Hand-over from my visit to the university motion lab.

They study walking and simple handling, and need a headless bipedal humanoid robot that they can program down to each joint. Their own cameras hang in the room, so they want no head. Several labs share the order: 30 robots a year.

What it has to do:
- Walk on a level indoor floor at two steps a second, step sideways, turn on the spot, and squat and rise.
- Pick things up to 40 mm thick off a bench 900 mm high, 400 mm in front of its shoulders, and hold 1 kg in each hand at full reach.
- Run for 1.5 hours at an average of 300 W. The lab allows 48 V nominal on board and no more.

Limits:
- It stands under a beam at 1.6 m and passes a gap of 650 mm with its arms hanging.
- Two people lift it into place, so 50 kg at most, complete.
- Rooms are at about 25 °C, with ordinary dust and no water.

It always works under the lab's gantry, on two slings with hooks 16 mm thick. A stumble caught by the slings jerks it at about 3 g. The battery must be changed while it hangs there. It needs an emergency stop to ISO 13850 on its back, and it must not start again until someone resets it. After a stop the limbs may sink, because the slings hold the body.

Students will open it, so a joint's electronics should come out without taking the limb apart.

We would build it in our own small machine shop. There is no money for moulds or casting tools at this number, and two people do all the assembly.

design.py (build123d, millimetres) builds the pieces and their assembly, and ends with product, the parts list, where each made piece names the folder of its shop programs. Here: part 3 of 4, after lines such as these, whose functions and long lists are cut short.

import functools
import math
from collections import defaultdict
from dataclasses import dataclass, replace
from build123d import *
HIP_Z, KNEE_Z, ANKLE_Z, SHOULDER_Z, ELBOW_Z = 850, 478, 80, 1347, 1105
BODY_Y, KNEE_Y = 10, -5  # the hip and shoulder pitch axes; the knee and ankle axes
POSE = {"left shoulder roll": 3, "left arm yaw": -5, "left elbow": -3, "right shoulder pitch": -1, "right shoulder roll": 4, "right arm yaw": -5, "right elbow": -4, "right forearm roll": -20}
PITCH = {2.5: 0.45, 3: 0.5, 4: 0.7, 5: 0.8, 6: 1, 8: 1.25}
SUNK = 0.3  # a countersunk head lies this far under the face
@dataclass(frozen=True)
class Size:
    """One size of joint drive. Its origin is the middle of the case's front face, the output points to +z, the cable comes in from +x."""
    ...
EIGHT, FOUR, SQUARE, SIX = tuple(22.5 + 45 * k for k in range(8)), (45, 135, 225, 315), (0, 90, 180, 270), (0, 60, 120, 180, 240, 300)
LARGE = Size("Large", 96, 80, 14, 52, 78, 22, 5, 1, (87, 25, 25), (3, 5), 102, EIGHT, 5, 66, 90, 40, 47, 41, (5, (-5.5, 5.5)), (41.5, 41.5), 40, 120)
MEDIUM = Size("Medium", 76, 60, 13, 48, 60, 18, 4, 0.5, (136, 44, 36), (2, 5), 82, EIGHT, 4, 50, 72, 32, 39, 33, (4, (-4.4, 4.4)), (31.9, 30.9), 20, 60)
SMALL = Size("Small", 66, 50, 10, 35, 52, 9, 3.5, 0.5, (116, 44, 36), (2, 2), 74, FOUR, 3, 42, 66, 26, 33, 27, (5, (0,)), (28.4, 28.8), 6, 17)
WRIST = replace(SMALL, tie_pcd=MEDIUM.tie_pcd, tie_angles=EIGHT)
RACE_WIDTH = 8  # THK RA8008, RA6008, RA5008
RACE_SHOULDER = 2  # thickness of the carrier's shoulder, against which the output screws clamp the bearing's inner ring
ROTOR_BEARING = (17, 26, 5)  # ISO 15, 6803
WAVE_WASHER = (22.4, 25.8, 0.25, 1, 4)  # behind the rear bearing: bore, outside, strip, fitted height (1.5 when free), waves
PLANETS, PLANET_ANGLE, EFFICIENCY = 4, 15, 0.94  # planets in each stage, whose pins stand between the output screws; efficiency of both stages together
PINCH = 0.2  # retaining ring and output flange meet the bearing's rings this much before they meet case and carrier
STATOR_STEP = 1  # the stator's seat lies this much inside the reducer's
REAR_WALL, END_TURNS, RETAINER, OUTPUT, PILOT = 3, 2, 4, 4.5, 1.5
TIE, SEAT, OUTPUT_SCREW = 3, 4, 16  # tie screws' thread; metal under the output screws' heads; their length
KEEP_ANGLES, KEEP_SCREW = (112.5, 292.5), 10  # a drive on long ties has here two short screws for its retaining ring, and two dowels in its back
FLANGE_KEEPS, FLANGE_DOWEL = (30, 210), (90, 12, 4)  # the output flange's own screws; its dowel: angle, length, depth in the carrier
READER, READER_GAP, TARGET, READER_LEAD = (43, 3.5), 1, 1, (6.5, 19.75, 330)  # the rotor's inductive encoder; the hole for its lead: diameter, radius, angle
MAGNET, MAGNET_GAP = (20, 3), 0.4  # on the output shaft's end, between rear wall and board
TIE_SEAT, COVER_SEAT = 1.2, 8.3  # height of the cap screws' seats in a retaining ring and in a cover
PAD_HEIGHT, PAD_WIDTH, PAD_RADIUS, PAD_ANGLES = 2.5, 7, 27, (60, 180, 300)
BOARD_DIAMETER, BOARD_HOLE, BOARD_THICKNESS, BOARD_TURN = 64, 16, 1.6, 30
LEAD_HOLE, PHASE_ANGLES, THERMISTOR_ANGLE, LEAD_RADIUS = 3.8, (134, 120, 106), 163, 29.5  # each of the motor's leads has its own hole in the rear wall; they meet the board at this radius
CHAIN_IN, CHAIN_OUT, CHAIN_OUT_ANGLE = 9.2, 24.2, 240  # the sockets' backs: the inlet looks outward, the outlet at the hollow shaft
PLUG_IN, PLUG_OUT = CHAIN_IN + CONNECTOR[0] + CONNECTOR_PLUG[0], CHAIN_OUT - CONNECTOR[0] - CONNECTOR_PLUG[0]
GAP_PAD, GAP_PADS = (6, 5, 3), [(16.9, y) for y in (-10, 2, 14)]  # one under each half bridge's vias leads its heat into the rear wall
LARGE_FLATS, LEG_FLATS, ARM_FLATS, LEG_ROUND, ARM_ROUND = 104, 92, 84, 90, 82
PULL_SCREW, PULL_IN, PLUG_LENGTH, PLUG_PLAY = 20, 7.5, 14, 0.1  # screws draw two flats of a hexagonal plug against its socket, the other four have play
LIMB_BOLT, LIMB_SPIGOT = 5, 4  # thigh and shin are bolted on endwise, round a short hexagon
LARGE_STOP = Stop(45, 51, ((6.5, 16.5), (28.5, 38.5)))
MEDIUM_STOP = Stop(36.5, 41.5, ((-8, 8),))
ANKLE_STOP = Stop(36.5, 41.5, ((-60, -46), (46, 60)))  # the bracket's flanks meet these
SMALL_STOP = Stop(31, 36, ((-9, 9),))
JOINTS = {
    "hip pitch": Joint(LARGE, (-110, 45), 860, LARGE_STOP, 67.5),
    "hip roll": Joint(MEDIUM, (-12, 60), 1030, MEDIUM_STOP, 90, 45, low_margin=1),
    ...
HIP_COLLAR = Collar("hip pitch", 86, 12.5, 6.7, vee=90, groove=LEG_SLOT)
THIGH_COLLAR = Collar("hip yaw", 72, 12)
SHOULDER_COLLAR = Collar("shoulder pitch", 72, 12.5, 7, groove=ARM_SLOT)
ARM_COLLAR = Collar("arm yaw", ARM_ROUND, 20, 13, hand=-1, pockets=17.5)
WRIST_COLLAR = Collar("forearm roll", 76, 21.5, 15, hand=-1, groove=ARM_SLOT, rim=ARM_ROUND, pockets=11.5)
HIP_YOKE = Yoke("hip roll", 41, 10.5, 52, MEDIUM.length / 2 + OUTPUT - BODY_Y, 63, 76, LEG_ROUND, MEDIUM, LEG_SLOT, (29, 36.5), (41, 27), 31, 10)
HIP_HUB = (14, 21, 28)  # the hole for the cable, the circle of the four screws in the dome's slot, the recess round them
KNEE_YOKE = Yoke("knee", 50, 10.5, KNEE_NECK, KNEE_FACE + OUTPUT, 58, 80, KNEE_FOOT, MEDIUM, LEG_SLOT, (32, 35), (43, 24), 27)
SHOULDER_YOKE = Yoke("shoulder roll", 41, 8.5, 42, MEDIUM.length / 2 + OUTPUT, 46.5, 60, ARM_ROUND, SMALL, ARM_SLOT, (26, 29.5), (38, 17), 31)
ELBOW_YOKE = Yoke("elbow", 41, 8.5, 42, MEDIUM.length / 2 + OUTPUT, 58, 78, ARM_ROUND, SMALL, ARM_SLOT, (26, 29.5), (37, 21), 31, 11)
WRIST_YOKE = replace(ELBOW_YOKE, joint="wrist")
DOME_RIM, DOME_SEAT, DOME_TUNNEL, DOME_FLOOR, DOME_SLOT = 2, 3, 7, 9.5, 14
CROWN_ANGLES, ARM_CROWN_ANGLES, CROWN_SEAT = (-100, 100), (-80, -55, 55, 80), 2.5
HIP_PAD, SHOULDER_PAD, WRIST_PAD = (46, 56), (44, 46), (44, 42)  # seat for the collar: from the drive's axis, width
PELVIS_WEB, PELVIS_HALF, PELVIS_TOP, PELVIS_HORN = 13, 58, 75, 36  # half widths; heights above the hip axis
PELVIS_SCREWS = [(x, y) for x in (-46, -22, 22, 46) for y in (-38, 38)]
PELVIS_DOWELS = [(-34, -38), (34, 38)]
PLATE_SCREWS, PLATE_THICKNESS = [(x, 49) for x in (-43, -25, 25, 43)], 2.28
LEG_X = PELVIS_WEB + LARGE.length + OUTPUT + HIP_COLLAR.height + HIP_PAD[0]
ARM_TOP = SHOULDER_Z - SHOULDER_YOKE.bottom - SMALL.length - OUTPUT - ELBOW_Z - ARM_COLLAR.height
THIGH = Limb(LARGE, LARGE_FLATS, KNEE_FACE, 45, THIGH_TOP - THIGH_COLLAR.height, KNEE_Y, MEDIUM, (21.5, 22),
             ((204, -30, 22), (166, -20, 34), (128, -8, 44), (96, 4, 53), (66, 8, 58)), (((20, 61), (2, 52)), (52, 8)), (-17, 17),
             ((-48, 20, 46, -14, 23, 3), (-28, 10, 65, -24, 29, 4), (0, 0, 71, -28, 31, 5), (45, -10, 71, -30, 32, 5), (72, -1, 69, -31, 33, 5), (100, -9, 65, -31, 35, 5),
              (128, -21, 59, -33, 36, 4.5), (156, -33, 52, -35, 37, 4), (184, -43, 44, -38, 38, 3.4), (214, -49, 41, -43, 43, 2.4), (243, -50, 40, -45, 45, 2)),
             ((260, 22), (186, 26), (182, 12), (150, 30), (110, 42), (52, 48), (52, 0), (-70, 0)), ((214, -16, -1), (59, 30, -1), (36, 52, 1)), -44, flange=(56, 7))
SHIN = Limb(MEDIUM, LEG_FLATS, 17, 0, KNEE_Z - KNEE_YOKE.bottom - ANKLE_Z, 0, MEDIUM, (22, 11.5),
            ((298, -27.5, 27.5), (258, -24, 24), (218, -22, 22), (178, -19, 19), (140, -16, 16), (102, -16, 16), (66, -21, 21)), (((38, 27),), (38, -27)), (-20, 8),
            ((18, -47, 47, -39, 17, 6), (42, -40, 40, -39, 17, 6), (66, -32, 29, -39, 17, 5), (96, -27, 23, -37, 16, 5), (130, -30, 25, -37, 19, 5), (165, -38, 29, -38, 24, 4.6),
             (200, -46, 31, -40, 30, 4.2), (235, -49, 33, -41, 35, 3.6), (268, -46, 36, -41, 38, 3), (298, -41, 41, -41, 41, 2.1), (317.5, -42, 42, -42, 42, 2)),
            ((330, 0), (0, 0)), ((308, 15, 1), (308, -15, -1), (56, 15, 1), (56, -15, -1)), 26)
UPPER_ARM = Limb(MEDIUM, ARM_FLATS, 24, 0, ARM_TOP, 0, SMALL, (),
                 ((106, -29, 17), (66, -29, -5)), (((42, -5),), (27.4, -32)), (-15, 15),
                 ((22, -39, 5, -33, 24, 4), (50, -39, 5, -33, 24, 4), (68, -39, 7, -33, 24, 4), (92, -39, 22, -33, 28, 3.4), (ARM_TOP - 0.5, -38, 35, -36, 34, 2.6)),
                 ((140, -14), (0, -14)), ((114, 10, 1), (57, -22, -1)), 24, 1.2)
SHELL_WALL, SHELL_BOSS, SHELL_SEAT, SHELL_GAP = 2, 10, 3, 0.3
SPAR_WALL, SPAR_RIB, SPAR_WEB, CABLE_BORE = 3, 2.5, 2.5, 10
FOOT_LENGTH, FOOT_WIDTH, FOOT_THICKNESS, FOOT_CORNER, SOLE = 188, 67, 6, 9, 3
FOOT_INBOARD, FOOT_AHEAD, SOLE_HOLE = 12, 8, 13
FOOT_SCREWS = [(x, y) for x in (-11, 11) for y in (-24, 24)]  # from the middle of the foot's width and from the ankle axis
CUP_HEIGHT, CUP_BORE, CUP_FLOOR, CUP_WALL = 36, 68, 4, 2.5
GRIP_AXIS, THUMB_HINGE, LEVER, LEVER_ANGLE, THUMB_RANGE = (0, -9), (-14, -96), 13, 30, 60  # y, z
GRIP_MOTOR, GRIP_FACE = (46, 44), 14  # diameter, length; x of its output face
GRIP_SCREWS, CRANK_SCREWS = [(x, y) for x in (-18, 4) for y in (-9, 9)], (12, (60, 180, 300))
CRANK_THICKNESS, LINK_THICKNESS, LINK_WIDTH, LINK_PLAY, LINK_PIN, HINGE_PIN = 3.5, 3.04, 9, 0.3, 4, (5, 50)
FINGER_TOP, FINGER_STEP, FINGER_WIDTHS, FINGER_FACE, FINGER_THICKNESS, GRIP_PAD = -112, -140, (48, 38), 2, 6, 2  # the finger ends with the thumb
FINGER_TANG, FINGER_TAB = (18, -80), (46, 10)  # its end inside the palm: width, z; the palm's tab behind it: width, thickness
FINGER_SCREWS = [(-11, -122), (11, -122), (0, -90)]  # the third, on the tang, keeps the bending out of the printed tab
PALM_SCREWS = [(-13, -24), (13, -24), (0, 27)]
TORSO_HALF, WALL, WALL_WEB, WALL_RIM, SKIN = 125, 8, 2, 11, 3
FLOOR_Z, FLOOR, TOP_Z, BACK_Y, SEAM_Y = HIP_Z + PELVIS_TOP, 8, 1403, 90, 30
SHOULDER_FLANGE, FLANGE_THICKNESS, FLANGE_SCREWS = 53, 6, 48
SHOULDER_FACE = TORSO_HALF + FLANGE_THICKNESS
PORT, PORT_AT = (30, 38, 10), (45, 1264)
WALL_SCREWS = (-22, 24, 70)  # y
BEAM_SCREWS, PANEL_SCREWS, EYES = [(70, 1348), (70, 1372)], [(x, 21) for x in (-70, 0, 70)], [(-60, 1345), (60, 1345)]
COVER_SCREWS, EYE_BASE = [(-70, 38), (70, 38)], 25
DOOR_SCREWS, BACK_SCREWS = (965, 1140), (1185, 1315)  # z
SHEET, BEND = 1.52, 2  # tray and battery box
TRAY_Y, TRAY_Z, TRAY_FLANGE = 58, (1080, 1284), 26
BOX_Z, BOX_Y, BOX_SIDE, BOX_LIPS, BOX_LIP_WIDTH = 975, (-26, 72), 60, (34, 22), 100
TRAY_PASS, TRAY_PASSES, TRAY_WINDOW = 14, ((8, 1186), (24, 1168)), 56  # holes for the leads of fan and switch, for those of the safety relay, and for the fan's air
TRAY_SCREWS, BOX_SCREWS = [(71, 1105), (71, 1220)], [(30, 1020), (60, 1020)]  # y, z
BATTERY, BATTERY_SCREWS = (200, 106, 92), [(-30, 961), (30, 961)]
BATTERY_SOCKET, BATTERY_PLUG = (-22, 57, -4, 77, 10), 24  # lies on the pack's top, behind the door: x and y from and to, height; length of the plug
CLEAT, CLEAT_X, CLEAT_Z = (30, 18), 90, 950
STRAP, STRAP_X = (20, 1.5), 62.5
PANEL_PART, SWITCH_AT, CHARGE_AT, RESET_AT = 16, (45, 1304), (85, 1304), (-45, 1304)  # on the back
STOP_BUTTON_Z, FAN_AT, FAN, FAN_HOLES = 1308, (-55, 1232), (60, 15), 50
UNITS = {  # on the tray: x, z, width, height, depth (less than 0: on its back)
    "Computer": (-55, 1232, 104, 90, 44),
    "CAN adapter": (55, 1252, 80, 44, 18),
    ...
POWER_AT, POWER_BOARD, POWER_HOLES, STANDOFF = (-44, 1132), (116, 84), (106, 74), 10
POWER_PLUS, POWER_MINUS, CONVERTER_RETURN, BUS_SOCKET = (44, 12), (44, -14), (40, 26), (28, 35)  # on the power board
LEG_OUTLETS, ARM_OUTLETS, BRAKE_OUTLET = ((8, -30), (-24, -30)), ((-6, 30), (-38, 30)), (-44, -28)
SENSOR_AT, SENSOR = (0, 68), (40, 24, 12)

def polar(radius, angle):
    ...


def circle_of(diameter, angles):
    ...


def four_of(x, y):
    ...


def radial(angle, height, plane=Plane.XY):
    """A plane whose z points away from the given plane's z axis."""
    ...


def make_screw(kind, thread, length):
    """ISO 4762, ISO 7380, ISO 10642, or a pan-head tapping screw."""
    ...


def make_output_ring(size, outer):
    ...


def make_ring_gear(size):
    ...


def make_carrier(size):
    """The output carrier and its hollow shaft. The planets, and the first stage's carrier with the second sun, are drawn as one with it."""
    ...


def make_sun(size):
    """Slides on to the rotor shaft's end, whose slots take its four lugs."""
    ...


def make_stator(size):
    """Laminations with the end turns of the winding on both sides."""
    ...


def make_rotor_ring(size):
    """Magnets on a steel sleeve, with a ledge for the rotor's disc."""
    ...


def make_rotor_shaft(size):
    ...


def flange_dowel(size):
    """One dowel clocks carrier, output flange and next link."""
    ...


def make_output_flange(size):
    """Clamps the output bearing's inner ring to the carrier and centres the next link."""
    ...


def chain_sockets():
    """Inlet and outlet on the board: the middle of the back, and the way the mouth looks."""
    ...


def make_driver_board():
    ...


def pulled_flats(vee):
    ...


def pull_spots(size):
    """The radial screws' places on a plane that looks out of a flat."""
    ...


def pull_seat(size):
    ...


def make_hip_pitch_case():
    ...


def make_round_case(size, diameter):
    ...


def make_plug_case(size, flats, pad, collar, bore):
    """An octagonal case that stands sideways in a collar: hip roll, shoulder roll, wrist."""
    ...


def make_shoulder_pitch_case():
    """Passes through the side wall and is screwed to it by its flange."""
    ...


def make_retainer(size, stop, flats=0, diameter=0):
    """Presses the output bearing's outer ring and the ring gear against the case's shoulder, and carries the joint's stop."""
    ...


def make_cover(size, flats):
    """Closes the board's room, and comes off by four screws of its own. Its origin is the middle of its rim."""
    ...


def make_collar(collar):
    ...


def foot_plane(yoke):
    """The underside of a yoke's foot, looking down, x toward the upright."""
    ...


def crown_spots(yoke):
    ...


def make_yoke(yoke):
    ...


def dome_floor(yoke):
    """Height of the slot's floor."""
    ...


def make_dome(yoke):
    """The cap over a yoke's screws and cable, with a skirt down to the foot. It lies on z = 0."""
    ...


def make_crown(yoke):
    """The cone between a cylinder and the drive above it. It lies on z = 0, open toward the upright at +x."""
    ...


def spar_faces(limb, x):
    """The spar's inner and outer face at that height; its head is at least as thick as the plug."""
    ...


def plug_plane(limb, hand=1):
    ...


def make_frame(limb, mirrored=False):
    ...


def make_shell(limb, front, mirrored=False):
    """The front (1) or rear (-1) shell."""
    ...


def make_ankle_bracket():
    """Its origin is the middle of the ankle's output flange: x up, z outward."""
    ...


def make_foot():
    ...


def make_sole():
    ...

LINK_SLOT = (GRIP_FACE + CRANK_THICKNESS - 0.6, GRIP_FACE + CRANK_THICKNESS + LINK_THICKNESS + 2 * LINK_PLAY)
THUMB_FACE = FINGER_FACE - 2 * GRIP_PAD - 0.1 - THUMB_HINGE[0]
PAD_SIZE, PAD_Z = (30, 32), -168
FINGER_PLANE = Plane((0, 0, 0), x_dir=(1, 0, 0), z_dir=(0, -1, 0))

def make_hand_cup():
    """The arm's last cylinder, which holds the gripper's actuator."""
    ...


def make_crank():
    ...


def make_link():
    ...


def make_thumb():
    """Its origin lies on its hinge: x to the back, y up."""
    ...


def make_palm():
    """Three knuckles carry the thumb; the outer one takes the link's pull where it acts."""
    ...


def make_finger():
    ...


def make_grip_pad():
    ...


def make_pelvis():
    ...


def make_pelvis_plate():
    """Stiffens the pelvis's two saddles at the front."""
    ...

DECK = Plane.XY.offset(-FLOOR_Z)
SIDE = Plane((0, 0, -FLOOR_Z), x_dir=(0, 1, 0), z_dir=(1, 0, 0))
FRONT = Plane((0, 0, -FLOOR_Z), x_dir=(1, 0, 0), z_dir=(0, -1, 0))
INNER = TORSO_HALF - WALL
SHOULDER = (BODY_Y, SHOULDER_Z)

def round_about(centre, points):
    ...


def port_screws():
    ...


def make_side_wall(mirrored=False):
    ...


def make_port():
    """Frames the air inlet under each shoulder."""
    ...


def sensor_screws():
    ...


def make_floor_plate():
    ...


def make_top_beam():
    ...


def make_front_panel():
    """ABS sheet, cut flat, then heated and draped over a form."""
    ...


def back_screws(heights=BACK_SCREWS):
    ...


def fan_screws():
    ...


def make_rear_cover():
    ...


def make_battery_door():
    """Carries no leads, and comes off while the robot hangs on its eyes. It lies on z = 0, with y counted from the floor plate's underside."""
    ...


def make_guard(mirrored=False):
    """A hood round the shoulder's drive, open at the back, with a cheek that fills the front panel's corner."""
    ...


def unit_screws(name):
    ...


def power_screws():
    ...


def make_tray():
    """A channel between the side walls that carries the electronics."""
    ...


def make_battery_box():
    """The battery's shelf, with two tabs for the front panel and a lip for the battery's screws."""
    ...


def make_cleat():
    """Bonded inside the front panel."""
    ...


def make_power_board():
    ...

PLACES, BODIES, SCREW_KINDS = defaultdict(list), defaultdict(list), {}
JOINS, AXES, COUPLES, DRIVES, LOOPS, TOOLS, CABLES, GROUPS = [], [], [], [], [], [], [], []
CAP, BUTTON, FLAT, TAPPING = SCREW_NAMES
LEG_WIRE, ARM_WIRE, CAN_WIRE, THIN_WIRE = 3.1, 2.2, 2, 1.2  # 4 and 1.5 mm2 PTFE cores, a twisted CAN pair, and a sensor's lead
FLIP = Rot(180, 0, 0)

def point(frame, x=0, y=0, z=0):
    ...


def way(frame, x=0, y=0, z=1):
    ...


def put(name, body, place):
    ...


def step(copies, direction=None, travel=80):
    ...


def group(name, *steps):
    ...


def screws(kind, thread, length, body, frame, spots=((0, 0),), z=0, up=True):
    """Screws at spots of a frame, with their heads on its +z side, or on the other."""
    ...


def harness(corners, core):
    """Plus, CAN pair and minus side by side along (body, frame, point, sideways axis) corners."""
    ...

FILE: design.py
def cable(corners, d, finish, radius=0):
    """One cable along (body, point) corners, which it rounds."""
    spots, through = [Vector(at) for _, at in corners], []
    for k, (body, _) in enumerate(corners):
        before, after = ((spots[b] - spots[a]).normalized() if 0 <= a and b < len(spots) else None for a, b in ((k - 1, k), (k, k + 1)))
        if before is None or after is None or before.get_angle(after) < 2:
            ends = [(spots[k], after if before is None else before)]
        else:
            cut = (radius or 3.2 * d) * math.tan(math.radians(before.get_angle(after)) / 2)
            ends = [(spots[k] - before * cut, before), (spots[k] + after * cut, after)]
        through += [[body, [round(v, 2) for v in at], [round(v, 4) for v in heading]] for at, heading in ends]
    CABLES.append({"d": d, "finish": finish, "through": through})


@dataclass
class Drive:
    """A drive as placed: the frames of its case and of its output flange, and its bench steps."""

    name: str
    size: Size
    parent: str
    child: str
    case: Location
    output: Location
    steps: list

    def ring_screws(self, length, angles):
        size = self.size
        return screws(FLAT if size.sunk_ties else CAP, TIE, length, self.parent, self.case, circle_of(size.tie_pcd, angles), size.tie_seat)

    def tied(self):
        """The drive as it comes from the bench, its ring held by two short screws, with two dowels in its back."""
        size, spots = self.size, circle_of(self.size.tie_pcd, KEEP_ANGLES)
        dowels = [put("Case dowel", self.parent, self.case * Pos(x, y, -size.length - 5)) for x, y in spots]
        JOINS.extend([dowel, self.steps[0]["put"][0], "press"] for dowel in dowels)
        return group(f"{self.name} drive", *self.steps, self.ring_screws(KEEP_SCREW, KEEP_ANGLES), step(dowels, way(self.case, z=-1), 15))

    def ties(self):
        """Long screws through ring and case into the link behind."""
        return self.ring_screws({LARGE: 60, MEDIUM: 55, SMALL: 45}[self.size], self.size.long_ties)

    def closed(self):
        """The drive as it comes from the bench, its ring screwed to the case."""
        return group(f"{self.name} drive", *self.steps, self.ring_screws(KEEP_SCREW, self.size.tie_angles))

    def cover(self, name, length=None):
        """Goes on last, when both of the chain's leads are plugged in."""
        size, back = self.size, self.case * Pos(0, 0, -(length or self.size.length))
        return [step(put(name, self.parent, back), way(back, z=-1), 20), screws(CAP, TIE, 16, self.parent, back, circle_of(size.tie_pcd, size.cover_angles), -COVER_SEAT, up=False)]

    def bolts(self):
        return screws(CAP, self.size.bolt, OUTPUT_SCREW, self.child, self.output, circle_of(self.size.bolt_pcd, SIX), SEAT)

    def socket(self, radius=PLUG_IN):
        """Where the cable from the drive before ends, or passes on its way there."""
        return self.parent, self.case, (radius, 0, self.size.leads_level), (0, 1, 0)

    def onward(self, across=(0, 1, 0)):
        """From the outlet's plug through the bush and the hollow shaft."""
        level, outlet = self.size.leads_level, self.case * Rot(0, 0, CHAIN_OUT_ANGLE)
        return [*((self.parent, outlet, at, (0, 1, 0)) for at in ((PLUG_OUT, 0, level), (0, 0, level), (0, 0, level + 12))), (self.child, self.output, (0, 0, -14), across)]


def wire_motor(size, body, case):
    """Three phases and the thermistor, each from the winding through its own hole to the board, and the lead of the rotor's encoder."""
    start, winding = size.leads[0], size.motor_middle - size.stack / 2 - END_TURNS
    for angle, d in (*((angle, ARM_WIRE) for angle in PHASE_ANGLES), (THERMISTOR_ANGLE, THIN_WIRE)):
        over = size.board - BOARD_THICKNESS - d / 2
        corners = [(start, winding), (start, over), (LEAD_RADIUS, over)] if start > BOARD_DIAMETER / 2 else [(start, winding), (LEAD_RADIUS, size.board)]
        cable([(body, point(case, *polar(radius, angle), z)) for radius, z in corners], d, "black rubber", 3.05 * d)
    cable([(body, point(case, *polar(*READER_LEAD[1:]), z)) for z in (size.floor, size.board)], THIN_WIRE, "grey rubber")

def drive(side, joint_name, parent, child, mount, case_name, retainer, hand=1, inlet=0, case_place=None, flipped=False):
    """Places one drive in its case. mount: its front face, x up or to the front; hand: -1 in a mirrored limb; flipped: the next link sits on it turned by half a turn about the axis."""
    joint, name = JOINTS[joint_name], f"{side} {joint_name}"
    size, kind, rotor, angle = joint.size, joint.size.name, f"{name} rotor", POSE.get(name, 0)
    case, turn = mount * Rot(0, 0, hand * inlet), mount * Rot(0, 0, hand * angle)
    front, back, keyed = way(mount), way(mount, z=-1), turn * Rot(0, 0, 180 * flipped)
    housing = put(case_name, parent, case_place or case)
    stator = put(f"{kind} stator", parent, case)
    shaft, magnets, sun = (put(f"{kind} {piece}", rotor, case) for piece in ("rotor shaft", "rotor", "sun gear"))
    rear_bearing, front_bearing = ([put("Rotor bearing outer", parent, case * Pos(0, 0, z)), put("Rotor bearing inner", rotor, case * Pos(0, 0, z))] for z in (size.floor - 1, size.motor_front - 4))
    gear, carrier = put(f"{kind} ring gear", parent, case), put(f"{kind} planet carrier", child, keyed)
    outer, inner = put(f"{kind} output bearing outer", parent, case), put(f"{kind} output bearing inner", child, turn)
    flange, dowel = put(f"{kind} output flange", child, keyed), put("Flange dowel", child, keyed * Pos(*flange_dowel(size), -FLANGE_DOWEL[2]))
    ring_ = put(retainer, parent, mount * Rot(0, 0, hand * joint.stop_angle - joint.stop.middle))
    washer = put("Wave washer", parent, case * Pos(0, 0, size.floor - 1 - WAVE_WASHER[3]))
    reader, target = put("Rotor encoder", parent, case * Pos(0, 0, size.floor)), put("Rotor encoder target", rotor, case * Pos(0, 0, size.disc[0] - TARGET))
    magnet = put("Output encoder ring", child, turn * Pos(0, 0, size.board + MAGNET_GAP))
    pads = [put("Gap pad", parent, case * Rot(0, 0, PHASE_ANGLES[1]) * Pos(*spot, -size.length)) for spot in GAP_PADS]
    under = case * Pos(0, 0, size.board) * FLIP * Rot(0, 0, -BOARD_TURN)
    board, bush = put("Driver board", parent, under), put("Lead bush", parent, under)
    sockets = [put("Chain connector", parent, under * Pos(*spot, BOARD_THICKNESS) * Rot(0, 0, looks)) for spot, looks in chain_sockets()]
    JOINS.extend([[stator, housing, "glue"], [reader, housing, "glue"], [magnets, shaft, "glue"], [target, shaft, "glue"], [magnet, carrier, "glue"], [bush, board, "glue"],
                  [rear_bearing[1], shaft, "press"], [front_bearing[1], shaft, "press"], [inner, carrier, "press"], [dowel, flange, "press"],
                  *([pad, housing, "glue"] for pad in pads), *([socket, board, "solder"] for socket in sockets)])
    axis, (low, high) = way(mount, z=hand), joint.range
    AXES.append({"name": name, "type": "hinge", "on": parent, "moves": child, "at": point(mount, z=-RACE_WIDTH / 2), "axis": axis, "range": [low - angle, high - angle],
                 **({"after": {f"{side} shoulder roll": joint.lift}} if joint.lift else {})})
    AXES.append({"name": rotor, "type": "hinge", "on": parent, "moves": rotor, "at": point(mount, z=size.motor_middle), "axis": axis})
    COUPLES.append({"follows": rotor, "drive": name, "ratio": size.ratio, "between": [sun, carrier], "unit": True})
    DRIVES.append({"joint": name, "by": [stator, magnets], "rated": size.rated, "peak": size.peak, "speed": joint.speed, "brake": False})
    wire_motor(size, parent, case)
    spinning = group(rotor, step(shaft), step(magnets, front, 30), step(target, back, 15), step(front_bearing, front, 15), step(rear_bearing, back, 15))
    output = group(f"{name} output", step(carrier), step([outer, inner], front, 20), step(group(f"{name} flange", step(flange), step(dowel, front, 15)), front, 15),
                   screws(FLAT, TIE, KEEP_SCREW, child, keyed, circle_of(size.bolt_pcd, FLANGE_KEEPS), OUTPUT - SUNK))
    steps = [step(housing), step(reader, front, 60), step(stator, front, 60), step(washer, front, 60), step(spinning, front, 60), step(gear, front, 30), step(sun, front, 30), step(output, front, 70),
             step(ring_, front, 15), step(magnet, back, 25), step(pads, back, 25), step(group(f"{name} board", step(board), step(sockets, back, 10), step(bush, back, 10)), back, 25),
             screws(CAP, 2.5, 6, parent, case, circle_of(2 * PAD_RADIUS, PAD_ANGLES), size.board - BOARD_THICKNESS, up=False)]
    return Drive(name, size, parent, child, case, turn * Pos(0, 0, OUTPUT), steps)


def fit_collar(name, collar, on, flipped=False):
    """Bolts a collar to a drive's output; gives its steps, and the steps of the radial screws that hold the next link."""
    frame, size = on.output * Rot(0, 0, 180 * flipped), on.size
    faces = [radial(angle, collar.screws_at, Plane(frame)).location for angle in pulled_flats(collar.hand * collar.vee) if collar.screws_at]
    return [step(put(name, on.child, frame), way(frame), 20), on.bolts()], [screws(CAP, size.pull[0], PULL_SCREW, on.child, face, pull_spots(size), pull_seat(size)) for face in faces]


def through_collar(before, after, pad):
    """The cable from one drive's hollow shaft, through the slot of the plug, into the next drive's cover."""
    return [*before.onward((1, 0, 0)), (after.parent, after.case, (pad[0] + 10, 0, -MEDIUM.length / 2), (0, 1, 0)), after.socket(pad[0] - 1), after.socket()]


def over_yoke(before, yoke):
    """The cable out of the hollow shaft, under the dome, and down through the yoke's foot."""
    top, down = yoke.upright + 3.3, sum(yoke.way) / 2 - yoke.reach + 2.3
    corners = [(0, 0, top), (-before.size.bolt_pcd / 2 - 9, 0, top), (3 - yoke.top, 0, down)]
    if yoke is HIP_YOKE:
        down = sum(yoke.way) / 2 - yoke.reach
        corners = [(0, 0, down)]
    return [*before.onward(), *((before.child, before.output, at, (0, 1, 0)) for at in corners)], down


def fit_yoke(name, yoke, on, dome, crown=None):
    """Gives the yoke's bench steps, and the steps that cap it once it is bolted on."""
    body, foot = on.child, on.output * foot_plane(yoke).location
    steps = [step(put(name, body, on.output))]
    if crown:
        top = foot * Pos(0, 0, yoke.top - yoke.bottom) * FLIP
        steps += [step(put(crown, body, top), way(top, x=-1, z=0), 90), screws(BUTTON, 3, 8, body, top, crown_spots(yoke), CROWN_SEAT)]
    face = on.output * Pos(0, 0, yoke.upright)
    capped = [on.bolts(), step(put(dome, body, face), way(face), 30), screws(BUTTON, 3, 10, body, face, circle_of(2 * yoke.dome_screws, (90, 270)), DOME_SEAT)]
    if yoke is HIP_YOKE:
        capped.append(screws(BUTTON, 3, 25, body, face, circle_of(HIP_HUB[1], FOUR), dome_floor(yoke)))
    return steps, capped


def under_yoke(before, yoke, after, core):
    corners, down = over_yoke(before, yoke)
    harness([*corners, after.socket(down + yoke.reach), after.socket()], core)


def fit_shells(prefix, limb, body, frame, hand, words=("rear", "front")):
    steps = []
    for front, word in ((1 if word == "front" else -1, word) for word in words):
        steps.append(step(put(f"{prefix} {word} shell", body, frame), way(frame, y=front * hand, z=0), 90))
        for x, y, _ in (s for s in limb.screws if s[2] == front):
            inner, outer = spar_faces(limb, x)
            steps += [{**screws(BUTTON, 3, 10, body, frame, [(x, y * hand)], z, up), "travel": 45} for z, up in ((inner - SHELL_SEAT, False), (outer + SHELL_SEAT, True))]
    return steps


def along_spar(limb, drive_, frame, hand, corners):
    """The cable's corners on a spar, and on into the drive's cover."""
    rim = (limb.flats / 2 - 1, 0, -limb.size.length - 2.2)
    return [*((drive_.parent, frame, (x, y * hand, z), (0, 1, 0)) for x, y, z in corners), (drive_.parent, drive_.case, rim, (0, 1, 0)),
            drive_.socket(BOARD_DIAMETER / 2 + 4), drive_.socket()]


def frame_at(origin, z, x=(0, 0, 1), within=Location()):
    return within * Plane(origin, x_dir=x, z_dir=z).location


def build_leg(side, s):
    """s is 1 on the left and -1 on the right. Gives the steps from the pelvis outward, and the first drive."""
    Side, out, x = side.title(), (s, 0, 0), s * LEG_X
    block, cylinder, thigh, shin, foot = (f"{side} {link}" for link in ("hip block", "hip cylinder", "thigh", "shin", "foot"))
    pitch = drive(side, "hip pitch", "torso", block, frame_at((s * (PELVIS_WEB + LARGE.length), BODY_Y, HIP_Z), out), "Hip pitch case", "Large retainer", s, flipped=s < 0)
    collar, plugged = fit_collar("Hip collar", HIP_COLLAR, pitch, s < 0)
    steps = [step(pitch.tied(), out, 70), pitch.ties(), *collar]

    roll = drive(side, "hip roll", block, cylinder, frame_at((x, BODY_Y - MEDIUM.length / 2, HIP_Z), (0, -1, 0)), "Hip roll case", "Leg retainer", s, 90)
    steps += [step(roll.closed(), out, 30), *plugged]
    harness(through_collar(pitch, roll, HIP_PAD), LEG_WIRE)

    yaw = drive(side, "hip yaw", cylinder, thigh, frame_at((x, 0, HIP_Z - HIP_YOKE.bottom - MEDIUM.length), (0, 0, -1), (0, -1, 0)), "Hip yaw case", "Leg retainer", s)
    yoke, capped = fit_yoke("Hip yoke", HIP_YOKE, roll, "Hip dome", "Hip crown")
    collar, _ = fit_collar("Thigh collar", THIGH_COLLAR, yaw)
    steps += [step(group(cylinder, *yoke, step(yaw.tied(), [0, 0, -1], 30), yaw.ties(), *collar), [0, -1, 0], 130), *capped, *roll.cover("Leg cover")]
    under_yoke(roll, HIP_YOKE, yaw, LEG_WIRE)

    upper = frame_at((x, KNEE_Y, KNEE_Z), out)
    knee = drive(side, "knee", thigh, shin, upper * Pos(0, 0, THIGH.face), f"{Side} thigh frame", "Large retainer", s, THIGH.inlet, upper)
    # The rear shell reaches round the collar, so it goes up with the thigh; a ball-ended driver reaches the four bolts through its open front.
    backed = group(thigh, step(knee.closed()), *fit_shells(f"{Side} thigh", THIGH, thigh, upper, s, ["rear"]))
    bolts = screws(CAP, LIMB_BOLT, 16, thigh, upper * plug_plane(THIGH, s).location, four_of(*THIGH.bolts), -THIGH.flange[1], up=False)["put"]
    steps += [step(backed, [0, 0, -1], 30), {"put": bolts, "path": [[0, 0, -40], [0, -90, 0]]}, *fit_shells(f"{Side} thigh", THIGH, thigh, upper, s, ["front"])]
    harness([*yaw.onward((1, 0, 0)), *along_spar(THIGH, knee, upper, s, [(190, THIGH.top_y, 0), (176, 4, -20), (128, 18, -20), (80, 44, -23), (52, 48, -25)])], LEG_WIRE)

    lower = frame_at((x, KNEE_Y, ANKLE_Z), out)
    ankle = drive(side, "ankle", shin, foot, lower * Pos(0, 0, SHIN.face), "Shin frame", "Ankle retainer", s, case_place=lower)
    yoke, capped = fit_yoke("Knee yoke", KNEE_YOKE, knee, "Knee dome")
    bolted = screws(FLAT, LIMB_BOLT, 30, shin, lower * plug_plane(SHIN).location, four_of(*SHIN.bolts), KNEE_YOKE.bottom - KNEE_YOKE.top - SUNK)
    steps += [step(group(shin, *yoke, step(ankle.closed(), [0, 0, -1], 30), bolted), out, 130), *capped, *knee.cover("Knee cover"), *ankle.cover("Leg cover"), *fit_shells(f"{Side} shin", SHIN, shin, lower, s)]
    corners, down = over_yoke(knee, KNEE_YOKE)
    harness([*corners, *along_spar(SHIN, ankle, lower, s, [(312, 0, KNEE_YOKE.reach + down), (284, 0, 24), (274, 0, -23), (84, 0, -23), (64, 0, -33)])], LEG_WIRE)

    under = Pos(x - s * FOOT_INBOARD, KNEE_Y, SOLE)
    bracket, plate, sole = put("Ankle bracket", foot, ankle.output), put("Foot", foot, under), put("Sole", foot, under * Pos(0, 0, -SOLE))
    JOINS.append([sole, plate, "glue"])
    shoe = group(foot, step(bracket), step(plate, [0, 0, -1], 20), screws(FLAT, 5, 20, foot, under, FOOT_SCREWS, SUNK, up=False), step(sole, [0, 0, -1], 20))
    return steps + [step(shoe, out, 110), ankle.bolts()], pitch


def build_hand(side, wrist):
    """The gripper under the wrist's yoke. Gives its steps there."""
    hand, crank_body, link_body, thumb_body = wrist.child, *(f"{side} {link}" for link in ("crank", "link", "thumb"))
    frame = frame_at((-WRIST_YOKE.bottom, 0, -WRIST_YOKE.reach), (1, 0, 0), (0, 0, 1), wrist.output)
    across, down = way(frame, 1, 0, 0), way(frame, z=-1)
    shaft = frame_at((GRIP_FACE, *GRIP_AXIS), (1, 0, 0), (0, 1, 0), frame) * Rot(0, 0, LEVER_ANGLE)
    hinge = frame_at((0, *THUMB_HINGE), (1, 0, 0), (0, 1, 0), frame)
    lower_pin = hinge * Pos(*polar(LEVER, LEVER_ANGLE), LINK_SLOT[1] - LINK_PLAY - 8)
    slant = math.degrees(math.atan2(THUMB_HINGE[1] - GRIP_AXIS[1], THUMB_HINGE[0] - GRIP_AXIS[0]))
    cup, palm, finger, motor = (put(name, hand, frame) for name in ("Hand cup", "Palm", "Finger", "Gripper actuator"))
    output, crank, crank_pin = put("Gripper actuator output", crank_body, shaft), put("Crank", crank_body, shaft), put("Link pin", crank_body, shaft * Pos(LEVER, 0, 0))
    link = put("Link", link_body, shaft * Pos(LEVER, 0, CRANK_THICKNESS + LINK_PLAY) * Rot(0, 0, slant - LEVER_ANGLE))
    thumb, lever_pin, hinge_pin = put("Thumb", thumb_body, hinge), put("Link pin", thumb_body, lower_pin), put("Hinge pin", thumb_body, hinge * Pos(0, 0, -HINGE_PIN[1] / 2))
    face = frame * FINGER_PLANE.location
    pads = [put("Grip pad", body, face * Pos(0, PAD_Z, z)) for body, z in ((hand, -FINGER_FACE), (thumb_body, -THUMB_HINGE[0] - THUMB_FACE - GRIP_PAD))]
    JOINS.extend([[crank_pin, crank, "press"], [lever_pin, thumb, "press"], [hinge_pin, thumb, "press"], [pads[0], finger, "glue"], [pads[1], thumb, "glue"]])
    AXES.extend([{"name": f"{side} gripper", "type": "hinge", "on": hand, "moves": crank_body, "at": point(shaft), "axis": across, "range": [-THUMB_RANGE, 0]},
                 {"name": f"{side} link", "type": "hinge", "on": crank_body, "moves": link_body, "at": point(shaft, LEVER, 0, 5), "axis": across},
                 {"name": f"{side} thumb", "type": "hinge", "on": hand, "moves": thumb_body, "at": point(hinge), "axis": across}])
    LOOPS.append({"between": [link_body, thumb_body], "at": point(lower_pin, z=6.5), "axis": across})
    DRIVES.append({"joint": f"{side} gripper", "by": [motor, output], "rated": 1.8, "peak": 5.5, "speed": 290, "brake": False})
    TOOLS.append({"on": finger, "at": point(frame, 0, FINGER_FACE, PAD_Z), "payload_kg": 1})
    corners, level = over_yoke(wrist, WRIST_YOKE)
    harness([*corners, (hand, wrist.output, (11 - WRIST_YOKE.bottom, 0, level), (0, 1, 0)), (hand, frame, (GRIP_FACE - 2, 0, 9), (0, 1, 0))], ARM_WIRE)
    worked = group(f"{side} gripper actuator", step([motor, output]), step(crank, across, 15), screws(FLAT, 3, 8, crank_body, shaft, circle_of(*CRANK_SCREWS), CRANK_THICKNESS),
                   step(crank_pin, across, 15), step(link, across, 15))
    thumb_set = group(thumb_body, step(thumb), step(pads[1], way(frame, 0, 1, 0), 10))
    gripper = group(f"{side} gripper", step(cup), step(worked, way(frame), 130), screws(FLAT, 3, 10, hand, frame, GRIP_SCREWS, SUNK - CUP_HEIGHT, up=False),
                    step(palm, down, 80), screws(CAP, 3, 10, hand, frame, PALM_SCREWS, -CUP_HEIGHT - 6, up=False),
                    step(thumb_set, down, 40), step(hinge_pin, across, 60), step(lever_pin, across, 25),
                    step(group(f"{side} finger", step(finger), step(pads[0], way(face), 10)), down, 125),
                    screws(BUTTON, 4, 16, hand, face, FINGER_SCREWS, -FINGER_FACE - FINGER_THICKNESS - FINGER_TAB[1], up=False))
    return [step(gripper, down, 30), screws(FLAT, TIE, 45, hand, frame, circle_of(SMALL.tie_pcd, SMALL.tie_angles), -CUP_HEIGHT, up=False)]


def build_arm(side, s):
    """Both arms are the same below the shoulder. Gives the shoulder drive's steps in the torso, the arm's steps, and the first drive."""
    block, cylinder, upper, fore, wrist_body, hand = (f"{side} {link}" for link in ("shoulder block", "shoulder cylinder", "upper arm", "forearm", "wrist block", "hand"))
    out = (s, 0, 0)
    pitch = drive(side, "shoulder pitch", "torso", block, frame_at((s * SHOULDER_FACE, *SHOULDER), out), "Shoulder pitch case", "Arm retainer", s, 180, flipped=s < 0)
    inside = [step(pitch.closed(), out, 80), screws(BUTTON, 4, 14, "torso", pitch.case, circle_of(2 * FLANGE_SCREWS, FOUR)), *pitch.cover("Arm cover")]
    steps, plugged = fit_collar("Shoulder collar", SHOULDER_COLLAR, pitch, s < 0)

    centre = pitch.output * Pos(0, 0, SHOULDER_COLLAR.height + SHOULDER_PAD[0])
    roll = drive(side, "shoulder roll", block, cylinder, frame_at((0, s * MEDIUM.length / 2, 0), (0, s, 0), (1, 0, 0), centre), "Shoulder roll case", "Arm retainer", s, 90)
    steps += [step(roll.closed(), out, 30), *plugged, step(put(f"{side.title()} shoulder guard", "torso", Pos(0, 0, FLOOR_Z)), [0, -1, 0], 140),
              {**screws(BUTTON, 3, 8, "torso", pitch.case, circle_of(2 * FLANGE_SCREWS, (0, 180)), 4), "travel": 30}]
    harness(through_collar(pitch, roll, SHOULDER_PAD), ARM_WIRE)

    yaw = drive(side, "arm yaw", cylinder, upper, roll.output * foot_plane(SHOULDER_YOKE).location * Pos(0, 0, SMALL.length), "Arm cylinder", "Small retainer")
    yoke, capped = fit_yoke("Shoulder yoke", SHOULDER_YOKE, roll, "Shoulder dome")
    collar, hung = fit_collar("Upper arm collar", ARM_COLLAR, yaw)
    steps += [step(group(cylinder, *yoke, step(yaw.tied(), way(yaw.case), 30), yaw.ties(), *collar), way(roll.output), 110), *capped, *roll.cover("Arm cover")]
    under_yoke(roll, SHOULDER_YOKE, yaw, ARM_WIRE)

    frame = frame_at((0, 0, ARM_COLLAR.height + ARM_TOP), (0, -1, 0), (0, 0, -1), yaw.output)
    elbow = drive(side, "elbow", upper, fore, frame * Pos(0, 0, UPPER_ARM.face), "Upper arm frame", "Arm retainer", case_place=frame)
    lower = [step(elbow.closed()), *fit_shells("Upper arm", UPPER_ARM, upper, frame, 1)]
    route = along_spar(UPPER_ARM, elbow, frame, 1, [(96, 0, 0), (84, -7, -18), (62, -7, -25)])
    route[-3] = (upper, elbow.case, (ARM_FLATS / 2 - 1, -7, -MEDIUM.length - 3), (0, 1, 0))
    harness([*yaw.onward((1, 0, 0)), *route], ARM_WIRE)

    roll = drive(side, "forearm roll", fore, wrist_body, elbow.output * foot_plane(ELBOW_YOKE).location * Pos(0, 0, SMALL.length) * Rot(0, 0, 90), "Arm cylinder", "Small retainer", inlet=-90)
    yoke, capped = fit_yoke("Elbow yoke", ELBOW_YOKE, elbow, "Arm dome", "Arm crown")
    collar, plugged = fit_collar("Wrist collar", WRIST_COLLAR, roll)
    lower += [step(group(fore, *yoke, step(roll.tied(), way(roll.case), 30), roll.ties(), *collar), way(elbow.output), 110), *capped, *elbow.cover("Arm cover")]
    under_yoke(elbow, ELBOW_YOKE, roll, ARM_WIRE)

    mount = frame_at((0, -MEDIUM.length / 2, WRIST_COLLAR.height + WRIST_PAD[0]), (0, -1, 0), (0, 0, -1), roll.output)
    wrist = drive(side, "wrist", wrist_body, hand, mount, "Wrist case", "Wrist retainer")
    lower += [step(wrist.closed(), way(roll.output), 30), *plugged]
    harness(through_collar(roll, wrist, WRIST_PAD), ARM_WIRE)
    yoke, capped = fit_yoke("Wrist yoke", WRIST_YOKE, wrist, "Arm dome", "Arm crown")
    lower += [step(group(hand, *yoke, *build_hand(side, wrist)), way(wrist.output), 110), *capped, *wrist.cover("Arm cover", MEDIUM.length)]
    return inside, steps + [{**step(group(f"{side} arm", *lower)), "path": [way(yaw.output, z=ARM_COLLAR.plug_length + 1), [80 * s, 0, 0]]}, *hung], pitch


def wire_torso(hips, shoulders):
    """Supply, stop circuit and the first length of each limb's chain."""
    def run(d, finish, *points):
        cable([("torso", p) for p in points], d, finish)

    def face(name, dx=0, dz=0):
        x, z, _, _, depth = UNITS[name]
        return Vector(x + dx, TRAY_Y - SHEET - depth, z + dz)

    def loop(d, finish, a, b, y):
        run(d, finish, a, (a.X, y, a.Z), (b.X, y, b.Z), b)

    def pad(dx, dz):
        return Vector(POWER_AT[0] + dx, TRAY_Y - STANDOFF - BOARD_THICKNESS, POWER_AT[1] + dz)

    red, black, grey, pack, plug = "red rubber", "black rubber", "grey rubber", BOX_Z + BATTERY[2] + BATTERY_SOCKET[4] / 2, BATTERY_SOCKET[2] + BATTERY_PLUG
    run(5, red, (plug, 62, pack), (39, 62, pack), (39, -1, pack), (39, -1, 1105), face("Main fuse", 1, -17))
    run(5, black, (plug, 72, pack), (46, 72, pack), (46, -10, pack), (0, -10, 1118), pad(*POWER_MINUS))
    for dx, finish in ((-2.5, red), (2.5, black)):
        socket, (_, z, _, height, _) = pad(BRAKE_OUTLET[0] + dx, BRAKE_OUTLET[1]), UNITS["Brake resistor"]
        run(ARM_WIRE, finish, (socket.X, 66, z - height / 2), (socket.X, 66, pack + 2), (socket.X, 20, pack + 2), (socket.X, 20, socket.Z), socket)
    loop(5, red, face("Main fuse", 0, 20), face("Contactor", 0, -14), -12)
    loop(5, red, face("Contactor", 0, 16), pad(*POWER_PLUS), -22)
    loop(2, red, face("Main fuse", -6, 26), face("Converter", -24, -14), 14)
    loop(2, black, pad(*CONVERTER_RETURN), face("Converter", -24, -6), 4)
    for dz, finish in ((10, red), (15, black)):
        loop(2, finish, face("Converter", -24, dz), face("Computer", 44, dz - 40), 0)
    loop(3, grey, face("Computer", 44, 20), face("CAN adapter", -30, 0), -2)
    loop(4, grey, face("CAN adapter", 10, -12), pad(*BUS_SOCKET), -16)
    (x, z), (middle, level, width, height, _) = TRAY_PASSES[1], UNITS["Safety relay"]
    side, top = middle + width / 2, level + height / 2
    run(2.5, red, (side, 72, z - 4), (x - 2, 72, z - 2), (x - 2, 22, z - 2), (48, 22, 1178), face("Converter", -18, -18))
    run(2.5, black, (side, 68, z - 8), (x + 2, 68, z - 2), (x + 2, -4, z - 2), (70, -4, 1146), face("Contactor", -12, 24))
    run(2.5, grey, (side, 76, z - 12), (x, 76, z + 2), (x, 0, z + 2), (-11, 0, 1192), face("Computer", 44, -40))
    run(3, red, (-6, 66, top), (-6, 66, STOP_BUTTON_Z - 13.8))
    run(2.5, grey, (-16, 70, top), (-16, 70, RESET_AT[1]), (RESET_AT[0] + PANEL_PART / 2 - 1, 70, RESET_AT[1]))
    x, z = TRAY_PASSES[0]
    run(2.5, black, face("Converter", -28, 4), (38, 22, 1200), (x - 2, 22, z), (x - 2, 78, z), (FAN_AT[0] + 20, 78, z), (FAN_AT[0] + 20, 78, FAN_AT[1] - FAN[0] / 2))
    run(2.5, grey, face("Converter", -28, -2), (38, 26, 1194), (x + 2, 26, z), (x + 2, 72, z), (24, 72, 1240), (24, 72, SWITCH_AT[1]), (SWITCH_AT[0] - PANEL_PART / 2 + 1, 72, SWITCH_AT[1]))
    run(4, black, (CHARGE_AT[0], 72, CHARGE_AT[1] - PANEL_PART / 2 + 1), (CHARGE_AT[0], 72, BOX_Z + BATTERY[2]))
    run(3, grey, face("Computer", -40, -38), (-95, -4, 1194), (-108, -36, 1090), (-108, -35, 962), (-108, 68, 958), (0, 68, 958), (0, 68, FLOOR_Z + FLOOR + SENSOR[2]))
    world, across = Location(), (1, 0, 0)
    for s, hip, shoulder, leg, arm in zip((1, -1), hips, shoulders, LEG_OUTLETS, ARM_OUTLETS):
        start, lane, x = pad(*leg), 12 * s - 4, s * (PELVIS_WEB + LARGE.length + LARGE.leads_level)
        harness([*(("torso", world, at, across) for at in (tuple(start), (start.X, -35, start.Z), (lane, -35, 1040), (lane, -35, 956))),
                 *(("torso", world, at, side) for at, side in (((x, BODY_Y, 956), across), ((x, BODY_Y, 940), (0, 1, 0)))), hip.socket()], LEG_WIRE)
        start, x = pad(*arm), s * (SHOULDER_FACE + MEDIUM.leads_level)
        harness([*(("torso", world, at, across) for at in (tuple(start), (start.X, -26, start.Z), (x, -26, 1250))),
                 *(("torso", world, at, (0, 1, 0)) for at in ((x, BODY_Y - 8, 1284), (x, BODY_Y, 1298))), shoulder.socket()], ARM_WIRE)


def build_robot():
    """Gives the order of assembly."""
    body, home, up, rear = "torso", Pos(0, 0, FLOOR_Z), [0, 0, 1], [0, 1, 0]
    deck, side, front, hips = (home * DECK.location, home * SIDE.location, home * FRONT.location, Pos(0, BODY_Y, HIP_Z))
    pelvis = put("Pelvis", body, hips)
    dowels = [put("Pelvis dowel", body, hips * Pos(x, y, PELVIS_TOP - 9)) for x, y in PELVIS_DOWELS]
    JOINS.extend([dowel, pelvis, "press"] for dowel in dowels)
    face = hips * FINGER_PLANE.offset(LARGE_FLATS / 2).location
    order = [step(pelvis), step(dowels, up, 20), step(put("Pelvis plate", body, face), [0, -1, 0], 20), screws(BUTTON, 4, 8, body, face, PLATE_SCREWS, PLATE_THICKNESS)]
    legs, arms = [build_leg(*hand) for hand in (("left", 1), ("right", -1))], [build_arm(*hand) for hand in (("left", 1), ("right", -1))]

    frame = [step(put("Floor plate", body, home)), step(put("Inertial sensor", body, deck * Pos(*SENSOR_AT, FLOOR_Z + FLOOR)), up, 20), screws(BUTTON, 3, 10, body, deck, sensor_screws(), FLOOR_Z + FLOOR + 3)]
    for name, s in (("Left", 1), ("Right", -1)):
        port = put("Air port", body, side * Pos(*PORT_AT, s * (INNER + WALL_WEB)) * Rot(90 - 90 * s, 0, 0))
        wall = group(f"{name} wall", step(put(f"{name} side wall", body, home)), step(port, [s, 0, 0], 20), screws(FLAT, 3, 10, body, side, port_screws(), s * INNER, s < 0))
        frame += [step(wall, up, 30), screws(BUTTON, 4, 16, body, deck, [(s * (TORSO_HALF - WALL / 2), y) for y in WALL_SCREWS], FLOOR_Z, up=False)]
    frame += [step(put("Top beam", body, home), up, 80), *(screws(FLAT, 5, 16, body, side, BEAM_SCREWS, s * (TORSO_HALF - SUNK), s > 0) for s in (1, -1)), *arms[0][0], *arms[1][0]]
    order += [*legs[0][0], *legs[1][0], step(group("torso frame", *frame), up, 30), screws(CAP, 6, 18, body, deck, round_about((0, BODY_Y), PELVIS_SCREWS), FLOOR_Z + FLOOR)]

    def clinched(sheet, frames):
        nuts = [put("Clinch nut", body, place) for place in frames]
        JOINS.extend([nut, sheet, "press"] for nut in nuts)
        return [step(nut, way(place), 10) for nut, place in zip(nuts, frames)]

    def between_walls(spots):
        return [side * Pos(y, z, s * (INNER - SHEET)) * Rot(90 + 90 * s, 0, 0) for s in (1, -1) for y, z in spots]

    def wall_screws(spots):
        return [screws(BUTTON, 4, 8, body, side, spots, s * (INNER + WALL_WEB), s > 0) for s in (1, -1)]

    box, tray, lip = put("Battery box", body, home), put("Electronics tray", body, home), BOX_Y[1] + BEND
    shelf = group("battery box", step(box), *clinched(box, between_walls(BOX_SCREWS) + [front * Pos(x, z, -lip) for x, z in BATTERY_SCREWS]))
    posts = [put("Standoff", body, front * Pos(x, z, -TRAY_Y)) for x, z in power_screws()]
    JOINS.extend([post, tray, "press"] for post in posts)
    board = STANDOFF - TRAY_Y
    before, behind = ([name for name in UNITS if UNITS[name][4] * way > 0] for way in (1, -1))
    electrics = group("electronics", step(tray), *clinched(tray, between_walls(TRAY_SCREWS)), step(posts, rear, 15),
                      step([put("Grommet", body, front * Pos(*at, -TRAY_Y)) for at in TRAY_PASSES], rear, 10),
                      step([put(name, body, home) for name in before], [0, -1, 0], 20), screws(BUTTON, 4, 8, body, front, [p for name in before for p in unit_screws(name)], -TRAY_Y, up=False),
                      step([put(name, body, home) for name in behind], rear, 20), screws(BUTTON, 4, 8, body, front, [p for name in behind for p in unit_screws(name)], SHEET - TRAY_Y),
                      step(put("Power board", body, front * Pos(*POWER_AT, board)), [0, -1, 0], 20), screws(BUTTON, 3, 8, body, front, power_screws(), board + BOARD_THICKNESS))
    panel, cleats = put("Front panel", body, home), [put("Panel cleat", body, home * Pos(x, 0, 0)) for x in (-CLEAT_X, CLEAT_X)]
    JOINS.extend([cleat, panel, "glue"] for cleat in cleats)
    button = front * Pos(0, STOP_BUTTON_Z, -BACK_Y) * FLIP
    fittings = [(put(name, body, place), put("Panel nut", body, place)) for name, place in ((name, front * Pos(*at, -BACK_Y) * FLIP) for name, at in (("Power switch", SWITCH_AT), ("Charging socket", CHARGE_AT), ("Reset button", RESET_AT)))]
    battery, straps = put("Battery", body, home), [put("Battery strap", body, home * Pos(x, 0, 0)) for x in (-STRAP_X, STRAP_X)]
    JOINS.extend([strap, battery, "tie"] for strap in straps)
    back = group("rear cover", step(put("Rear cover", body, home)), step([part for part, _ in fittings], rear, 30), step([nut for _, nut in fittings], [0, -1, 0], 30),
                 step(put("Stop button", body, button), rear, 30), step(put("Stop contact block", body, button), [0, -1, 0], 30),
                 step(put("Fan", body, front * Pos(*FAN_AT, SKIN - BACK_Y)), [0, -1, 0], 20), screws(BUTTON, 4, 10, body, front, fan_screws(), -BACK_Y, up=False))
    order += [step(shelf, rear, 150), *wall_screws(BOX_SCREWS), step(electrics, rear, 150), *wall_screws(TRAY_SCREWS),
              step(group("front panel", step(panel), step(cleats, rear, 20)), [0, -1, 0], 120), screws(BUTTON, 4, 10, body, deck, PANEL_SCREWS, TOP_Z),
              screws(TAPPING, 2.9, 9.5, body, front, [(-CLEAT_X, CLEAT_Z), (CLEAT_X, CLEAT_Z)], BEND - BOX_Y[0], up=False),
              step(back, rear, 90), screws(BUTTON, 4, 8, body, front, back_screws(), -BACK_Y, up=False), screws(BUTTON, 4, 10, body, deck, COVER_SCREWS, TOP_Z),
              step([put("Lifting eye", body, front * Pos(x, z, SKIN + 0.5 - BACK_Y) * FLIP) for x, z in EYES], rear, 30), *arms[0][1], *arms[1][1],
              step(battery, rear, 150), screws(BUTTON, 4, 8, body, front, BATTERY_SCREWS, -lip - SHEET - 3, up=False), {"put": straps, "in_place": "wound"},
              {"put": [put("Battery plug", body, home)], "path": [[12, 0, 0], [0, 60, 0]]},
              step(put("Battery door", body, front * Pos(0, FLOOR_Z, -BACK_Y)), rear, 30), screws(BUTTON, 4, 8, body, front, back_screws(DOOR_SCREWS), -BACK_Y, up=False)]
    wire_torso([leg[1] for leg in legs], [arm[2] for arm in arms])
    return GROUPS + order


def copies(name, shape):
    return [place * shape for place in PLACES[name]]

def screw_copies(name):
    return copies(name, make_screw(*SCREW_KINDS[name]))


def made(folder, material, finish):
    return {"folder": folder, "material": material, "finish": finish}


def bought(name, grams, finish, material="steel", **more):
    return {"bought": name, "grams": grams, "finish": finish, "material": material, **more}


def thread(d, start, end, male=False, pitch=None):
    return {"male": male, "d": d, "pitch": pitch or PITCH[d], "from": list(start), "to": list(end)}


def drive_pieces(size, stator, rotor, gear, sun, carrier, bearing):
    """The pieces that all drives of one size share, with the grams of the bought ones."""
    kind, low = size.name, size.name.lower()
    gain, rpm = size.ratio * EFFICIENCY, size.ratio * max(joint.speed for joint in JOINTS.values() if joint.size.name == kind) / 6
    motor = (f"frameless BLDC motor {size.bore - 2} x {size.stack}, 48 V, {size.rated / gain:.2f} Nm rated, {size.peak / gain:.1f} Nm peak, "
             f"{100 * math.ceil(rpm / 100)} rpm, with thermistor")
    reducer = (f"two-stage hollow-shaft planetary reducer {size.ratio}:1, {size.bore} mm, {size.peak} Nm peak, case-hardened, module {size.module}, "
               f"ring {size.teeth[0]} and suns {size.teeth[1]} and {size.teeth[2]} teeth")
    race = f"crossed roller bearing RA{size.race}08 {size.race}x{size.bore}x{RACE_WIDTH} sealed"
    return {
        f"{kind} stator": bought(motor, stator, "copper"),
        f"{kind} rotor": bought(motor, rotor, "nickel"),
        f"{kind} ring gear": bought(reducer, gear, "blackened steel"),
        f"{kind} sun gear": bought(reducer, sun, "steel"),
        f"{kind} planet carrier": bought(reducer, carrier, "steel", threads=[thread(d, (x, y, -PINCH), (x, y, -depth)) for d, depth, angles in
                                                                              ((size.bolt, RACE_WIDTH + RACE_SHOULDER, SIX), (TIE, 7, FLANGE_KEEPS)) for x, y in circle_of(size.bolt_pcd, angles)]),
        f"{kind} output bearing outer": bought(race, bearing / 2, "steel"),
        f"{kind} output bearing inner": bought(race, bearing / 2, "steel"),
        f"{kind} rotor shaft": made(f"{low}_rotor_shaft", "aluminium 7075-T6", "aluminium"),
        f"{kind} output flange": made(f"{low}_output_flange", "aluminium 7075-T6", BLACK),
    }


def shaft_fits(size):
    """Both journals lie over their size, as in k6."""
    journal, seat = ROTOR_BEARING[0] / 2, size.motor_front - 4
    return {"general": "ISO 2768-mK", "datums": [[journal + 0.7, 0, seat], [journal, 0, seat + 1]], "features": [{"at": [journal, 0, z], "size": [0, 0.012]} for z in (seat + 1, size.floor + 2)]}


def case_fits(size, place=Location()):
    """The reducer's shoulder is held to the front face, so that the retaining ring always nips the bearing, whose width may be 0.12 under."""
    def at(radius, z):
        return point(place, *polar(radius, 30), z)
    return {"general": "ISO 2768-mK", "datums": [at(size.bore / 2 + 1.5, 0), at(size.bore / 2, -RACE_WIDTH / 2)], "features": [{"at": at((size.bore - STATOR_STEP) / 2, size.motor_front), "place": 0.02}]}


def ring_fits(size):
    return {"general": "ISO 2768-mK", "datums": [[size.bore / 2 + 1.5, 0, PINCH]], "features": [{"at": [size.bore / 2 - 1.5, 0, 0], "place": 0.02}]}


def unit(name, description, grams, finish):
    back, into = (TRAY_Y - SHEET, -8) if UNITS[name][4] > 0 else (TRAY_Y, 8)
    return bought(description, grams, finish, "aluminium", threads=[thread(4, (x, back, z - FLOOR_Z), (x, back + into, z - FLOOR_Z)) for x, z in unit_screws(name)])


BLACK, GREY, BLUE, PANEL, PRINTED = "#1c1c1e anodised", "#2b2826 anodised", "#14469b anodised", "#292724 plastic", "#1d1d1f plastic"
GRIP_ACTUATOR = "servo actuator 46 x 44, 48 V, 5.5 Nm peak, with encoder and CAN driver"
ROTOR_ENCODER = "inductive ring encoder kit 43 x 32, sine and cosine, 3.3 V, with its lead and plug"
PACK = "lithium-ion battery pack 48 V 13 Ah, 13S3P, with protection board, thermistor, fused charging lead and anti-spark plug"


if __name__ == "__main__":
    ORDER = build_robot()
    assembly = Compound(children=[
        *copies("Pelvis", make_pelvis()),  # Pelvis
        *copies("Pelvis plate", make_pelvis_plate()),  # Pelvis plate
        *copies("Floor plate", make_floor_plate()),  # Floor plate
        *copies("Left side wall", make_side_wall()),  # Left side wall
        *copies("Right side wall", make_side_wall(mirrored=True)),  # Right side wall
        *copies("Air port", make_port()),  # Air port
        *copies("Top beam", make_top_beam()),  # Top beam
        *copies("Front panel", make_front_panel()),  # Front panel
        *copies("Panel cleat", make_cleat()),  # Panel cleat
        *copies("Rear cover", make_rear_cover()),  # Rear cover
        *copies("Battery door", make_battery_door()),  # Battery door
        *copies("Left shoulder guard", make_guard()),  # Left shoulder guard
        *copies("Right shoulder guard", make_guard(mirrored=True)),  # Right shoulder guard
        *copies("Electronics tray", make_tray()),  # Electronics tray
        *copies("Battery box", make_battery_box()),  # Battery box
        *copies("Power board", make_power_board()),  # Power board
        *copies("Driver board", make_driver_board()),  # Driver board
        *copies("Hip pitch case", make_hip_pitch_case()),  # Hip pitch case
        *copies("Hip roll case", make_plug_case(MEDIUM, LEG_FLATS, HIP_PAD, HIP_COLLAR, 14)),  # Hip roll case
        *copies("Hip yaw case", make_round_case(MEDIUM, LEG_ROUND)),  # Hip yaw case
        *copies("Shoulder pitch case", make_shoulder_pitch_case()),  # Shoulder pitch case
        *copies("Shoulder roll case", make_plug_case(MEDIUM, ARM_FLATS, SHOULDER_PAD, SHOULDER_COLLAR, CABLE_BORE)),  # Shoulder roll case
        *copies("Arm cylinder", make_round_case(SMALL, ARM_ROUND)),  # Arm cylinder
        *copies("Wrist case", make_plug_case(WRIST, ARM_FLATS, WRIST_PAD, WRIST_COLLAR, CABLE_BORE)),  # Wrist case
        *copies("Large retainer", make_retainer(LARGE, LARGE_STOP, flats=LARGE_FLATS)),  # Large retainer
        *copies("Leg retainer", make_retainer(MEDIUM, MEDIUM_STOP, diameter=LEG_ROUND)),  # Leg retainer
        *copies("Arm retainer", make_retainer(MEDIUM, MEDIUM_STOP, flats=ARM_FLATS)),  # Arm retainer
        *copies("Small retainer", make_retainer(SMALL, SMALL_STOP, diameter=ARM_ROUND)),  # Small retainer
        *copies("Wrist retainer", make_retainer(WRIST, MEDIUM_STOP, flats=ARM_FLATS)),  # Wrist retainer
        *copies("Ankle retainer", make_retainer(MEDIUM, ANKLE_STOP, diameter=LEG_ROUND)),  # Ankle retainer
        *copies("Knee cover", make_cover(LARGE, LARGE_FLATS)),  # Knee cover
        *copies("Leg cover", make_cover(MEDIUM, LEG_FLATS)),  # Leg cover
        *copies("Arm cover", make_cover(MEDIUM, ARM_FLATS)),  # Arm cover
        *copies("Hip collar", make_collar(HIP_COLLAR)),  # Hip collar
        *copies("Thigh collar", make_collar(THIGH_COLLAR)),  # Thigh collar
        *copies("Shoulder collar", make_collar(SHOULDER_COLLAR)),  # Shoulder collar
        *copies("Upper arm collar", make_collar(ARM_COLLAR)),  # Upper arm collar
        *copies("Wrist collar", make_collar(WRIST_COLLAR)),  # Wrist collar
        *copies("Hip yoke", make_yoke(HIP_YOKE)),  # Hip yoke
        *copies("Knee yoke", make_yoke(KNEE_YOKE)),  # Knee yoke
        *copies("Shoulder yoke", make_yoke(SHOULDER_YOKE)),  # Shoulder yoke
        *copies("Elbow yoke", make_yoke(ELBOW_YOKE)),  # Elbow yoke
        *copies("Wrist yoke", make_yoke(WRIST_YOKE)),  # Wrist yoke
        *copies("Hip dome", make_dome(HIP_YOKE)),  # Hip dome
        *copies("Knee dome", make_dome(KNEE_YOKE)),  # Knee dome
        *copies("Shoulder dome", make_dome(SHOULDER_YOKE)),  # Shoulder dome
        *copies("Arm dome", make_dome(ELBOW_YOKE)),  # Arm dome
        *copies("Hip crown", make_crown(HIP_YOKE)),  # Hip crown
        *copies("Arm crown", make_crown(ELBOW_YOKE)),  # Arm crown
        *copies("Left thigh frame", make_frame(THIGH)),  # Left thigh frame
        *copies("Right thigh frame", make_frame(THIGH, mirrored=True)),  # Right thigh frame
        *copies("Shin frame", make_frame(SHIN)),  # Shin frame
        *copies("Upper arm frame", make_frame(UPPER_ARM)),  # Upper arm frame
        *copies("Left thigh front shell", make_shell(THIGH, 1)),  # Left thigh front shell
        *copies("Left thigh rear shell", make_shell(THIGH, -1)),  # Left thigh rear shell
        *copies("Right thigh front shell", make_shell(THIGH, 1, mirrored=True)),  # Right thigh front shell
        *copies("Right thigh rear shell", make_shell(THIGH, -1, mirrored=True)),  # Right thigh rear shell
        *copies("Left shin front shell", make_shell(SHIN, 1)),  # Left shin front shell
        *copies("Left shin rear shell", make_shell(SHIN, -1)),  # Left shin rear shell
        *copies("Right shin front shell", make_shell(SHIN, 1, mirrored=True)),  # Right shin front shell
        *copies("Right shin rear shell", make_shell(SHIN, -1, mirrored=True)),  # Right shin rear shell
        *copies("Upper arm front shell", make_shell(UPPER_ARM, 1)),  # Upper arm front shell
        *copies("Upper arm rear shell", make_shell(UPPER_ARM, -1)),  # Upper arm rear shell
        *copies("Ankle bracket", make_ankle_bracket()),  # Ankle bracket
        *copies("Foot", make_foot()),  # Foot
        *copies("Sole", make_sole()),  # Sole
        *copies("Hand cup", make_hand_cup()),  # Hand cup
        *copies("Palm", make_palm()),  # Palm
        *copies("Finger", make_finger()),  # Finger
        *copies("Thumb", make_thumb()),  # Thumb
        *copies("Grip pad", make_grip_pad()),  # Grip pad
        *copies("Crank", make_crank()),  # Crank
        *copies("Link", make_link()),  # Link
        *copies("Large stator", make_stator(LARGE)),  # Large stator
        *copies("Large rotor", make_rotor_ring(LARGE)),  # Large rotor
        *copies("Large rotor shaft", make_rotor_shaft(LARGE)),  # Large rotor shaft
        *copies("Large ring gear", make_ring_gear(LARGE)),  # Large ring gear
        *copies("Large sun gear", make_sun(LARGE)),  # Large sun gear
        *copies("Large planet carrier", make_carrier(LARGE)),  # Large planet carrier
        *copies("Large output bearing outer", make_output_ring(LARGE, outer=True)),  # Large output bearing outer
        *copies("Large output bearing inner", make_output_ring(LARGE, outer=False)),  # Large output bearing inner
        *copies("Large output flange", make_output_flange(LARGE)),  # Large output flange
        *copies("Medium stator", make_stator(MEDIUM)),  # Medium stator
        *copies("Medium rotor", make_rotor_ring(MEDIUM)),  # Medium rotor
        *copies("Medium rotor shaft", make_rotor_shaft(MEDIUM)),  # Medium rotor shaft
        *copies("Medium ring gear", make_ring_gear(MEDIUM)),  # Medium ring gear
        *copies("Medium sun gear", make_sun(MEDIUM)),  # Medium sun gear
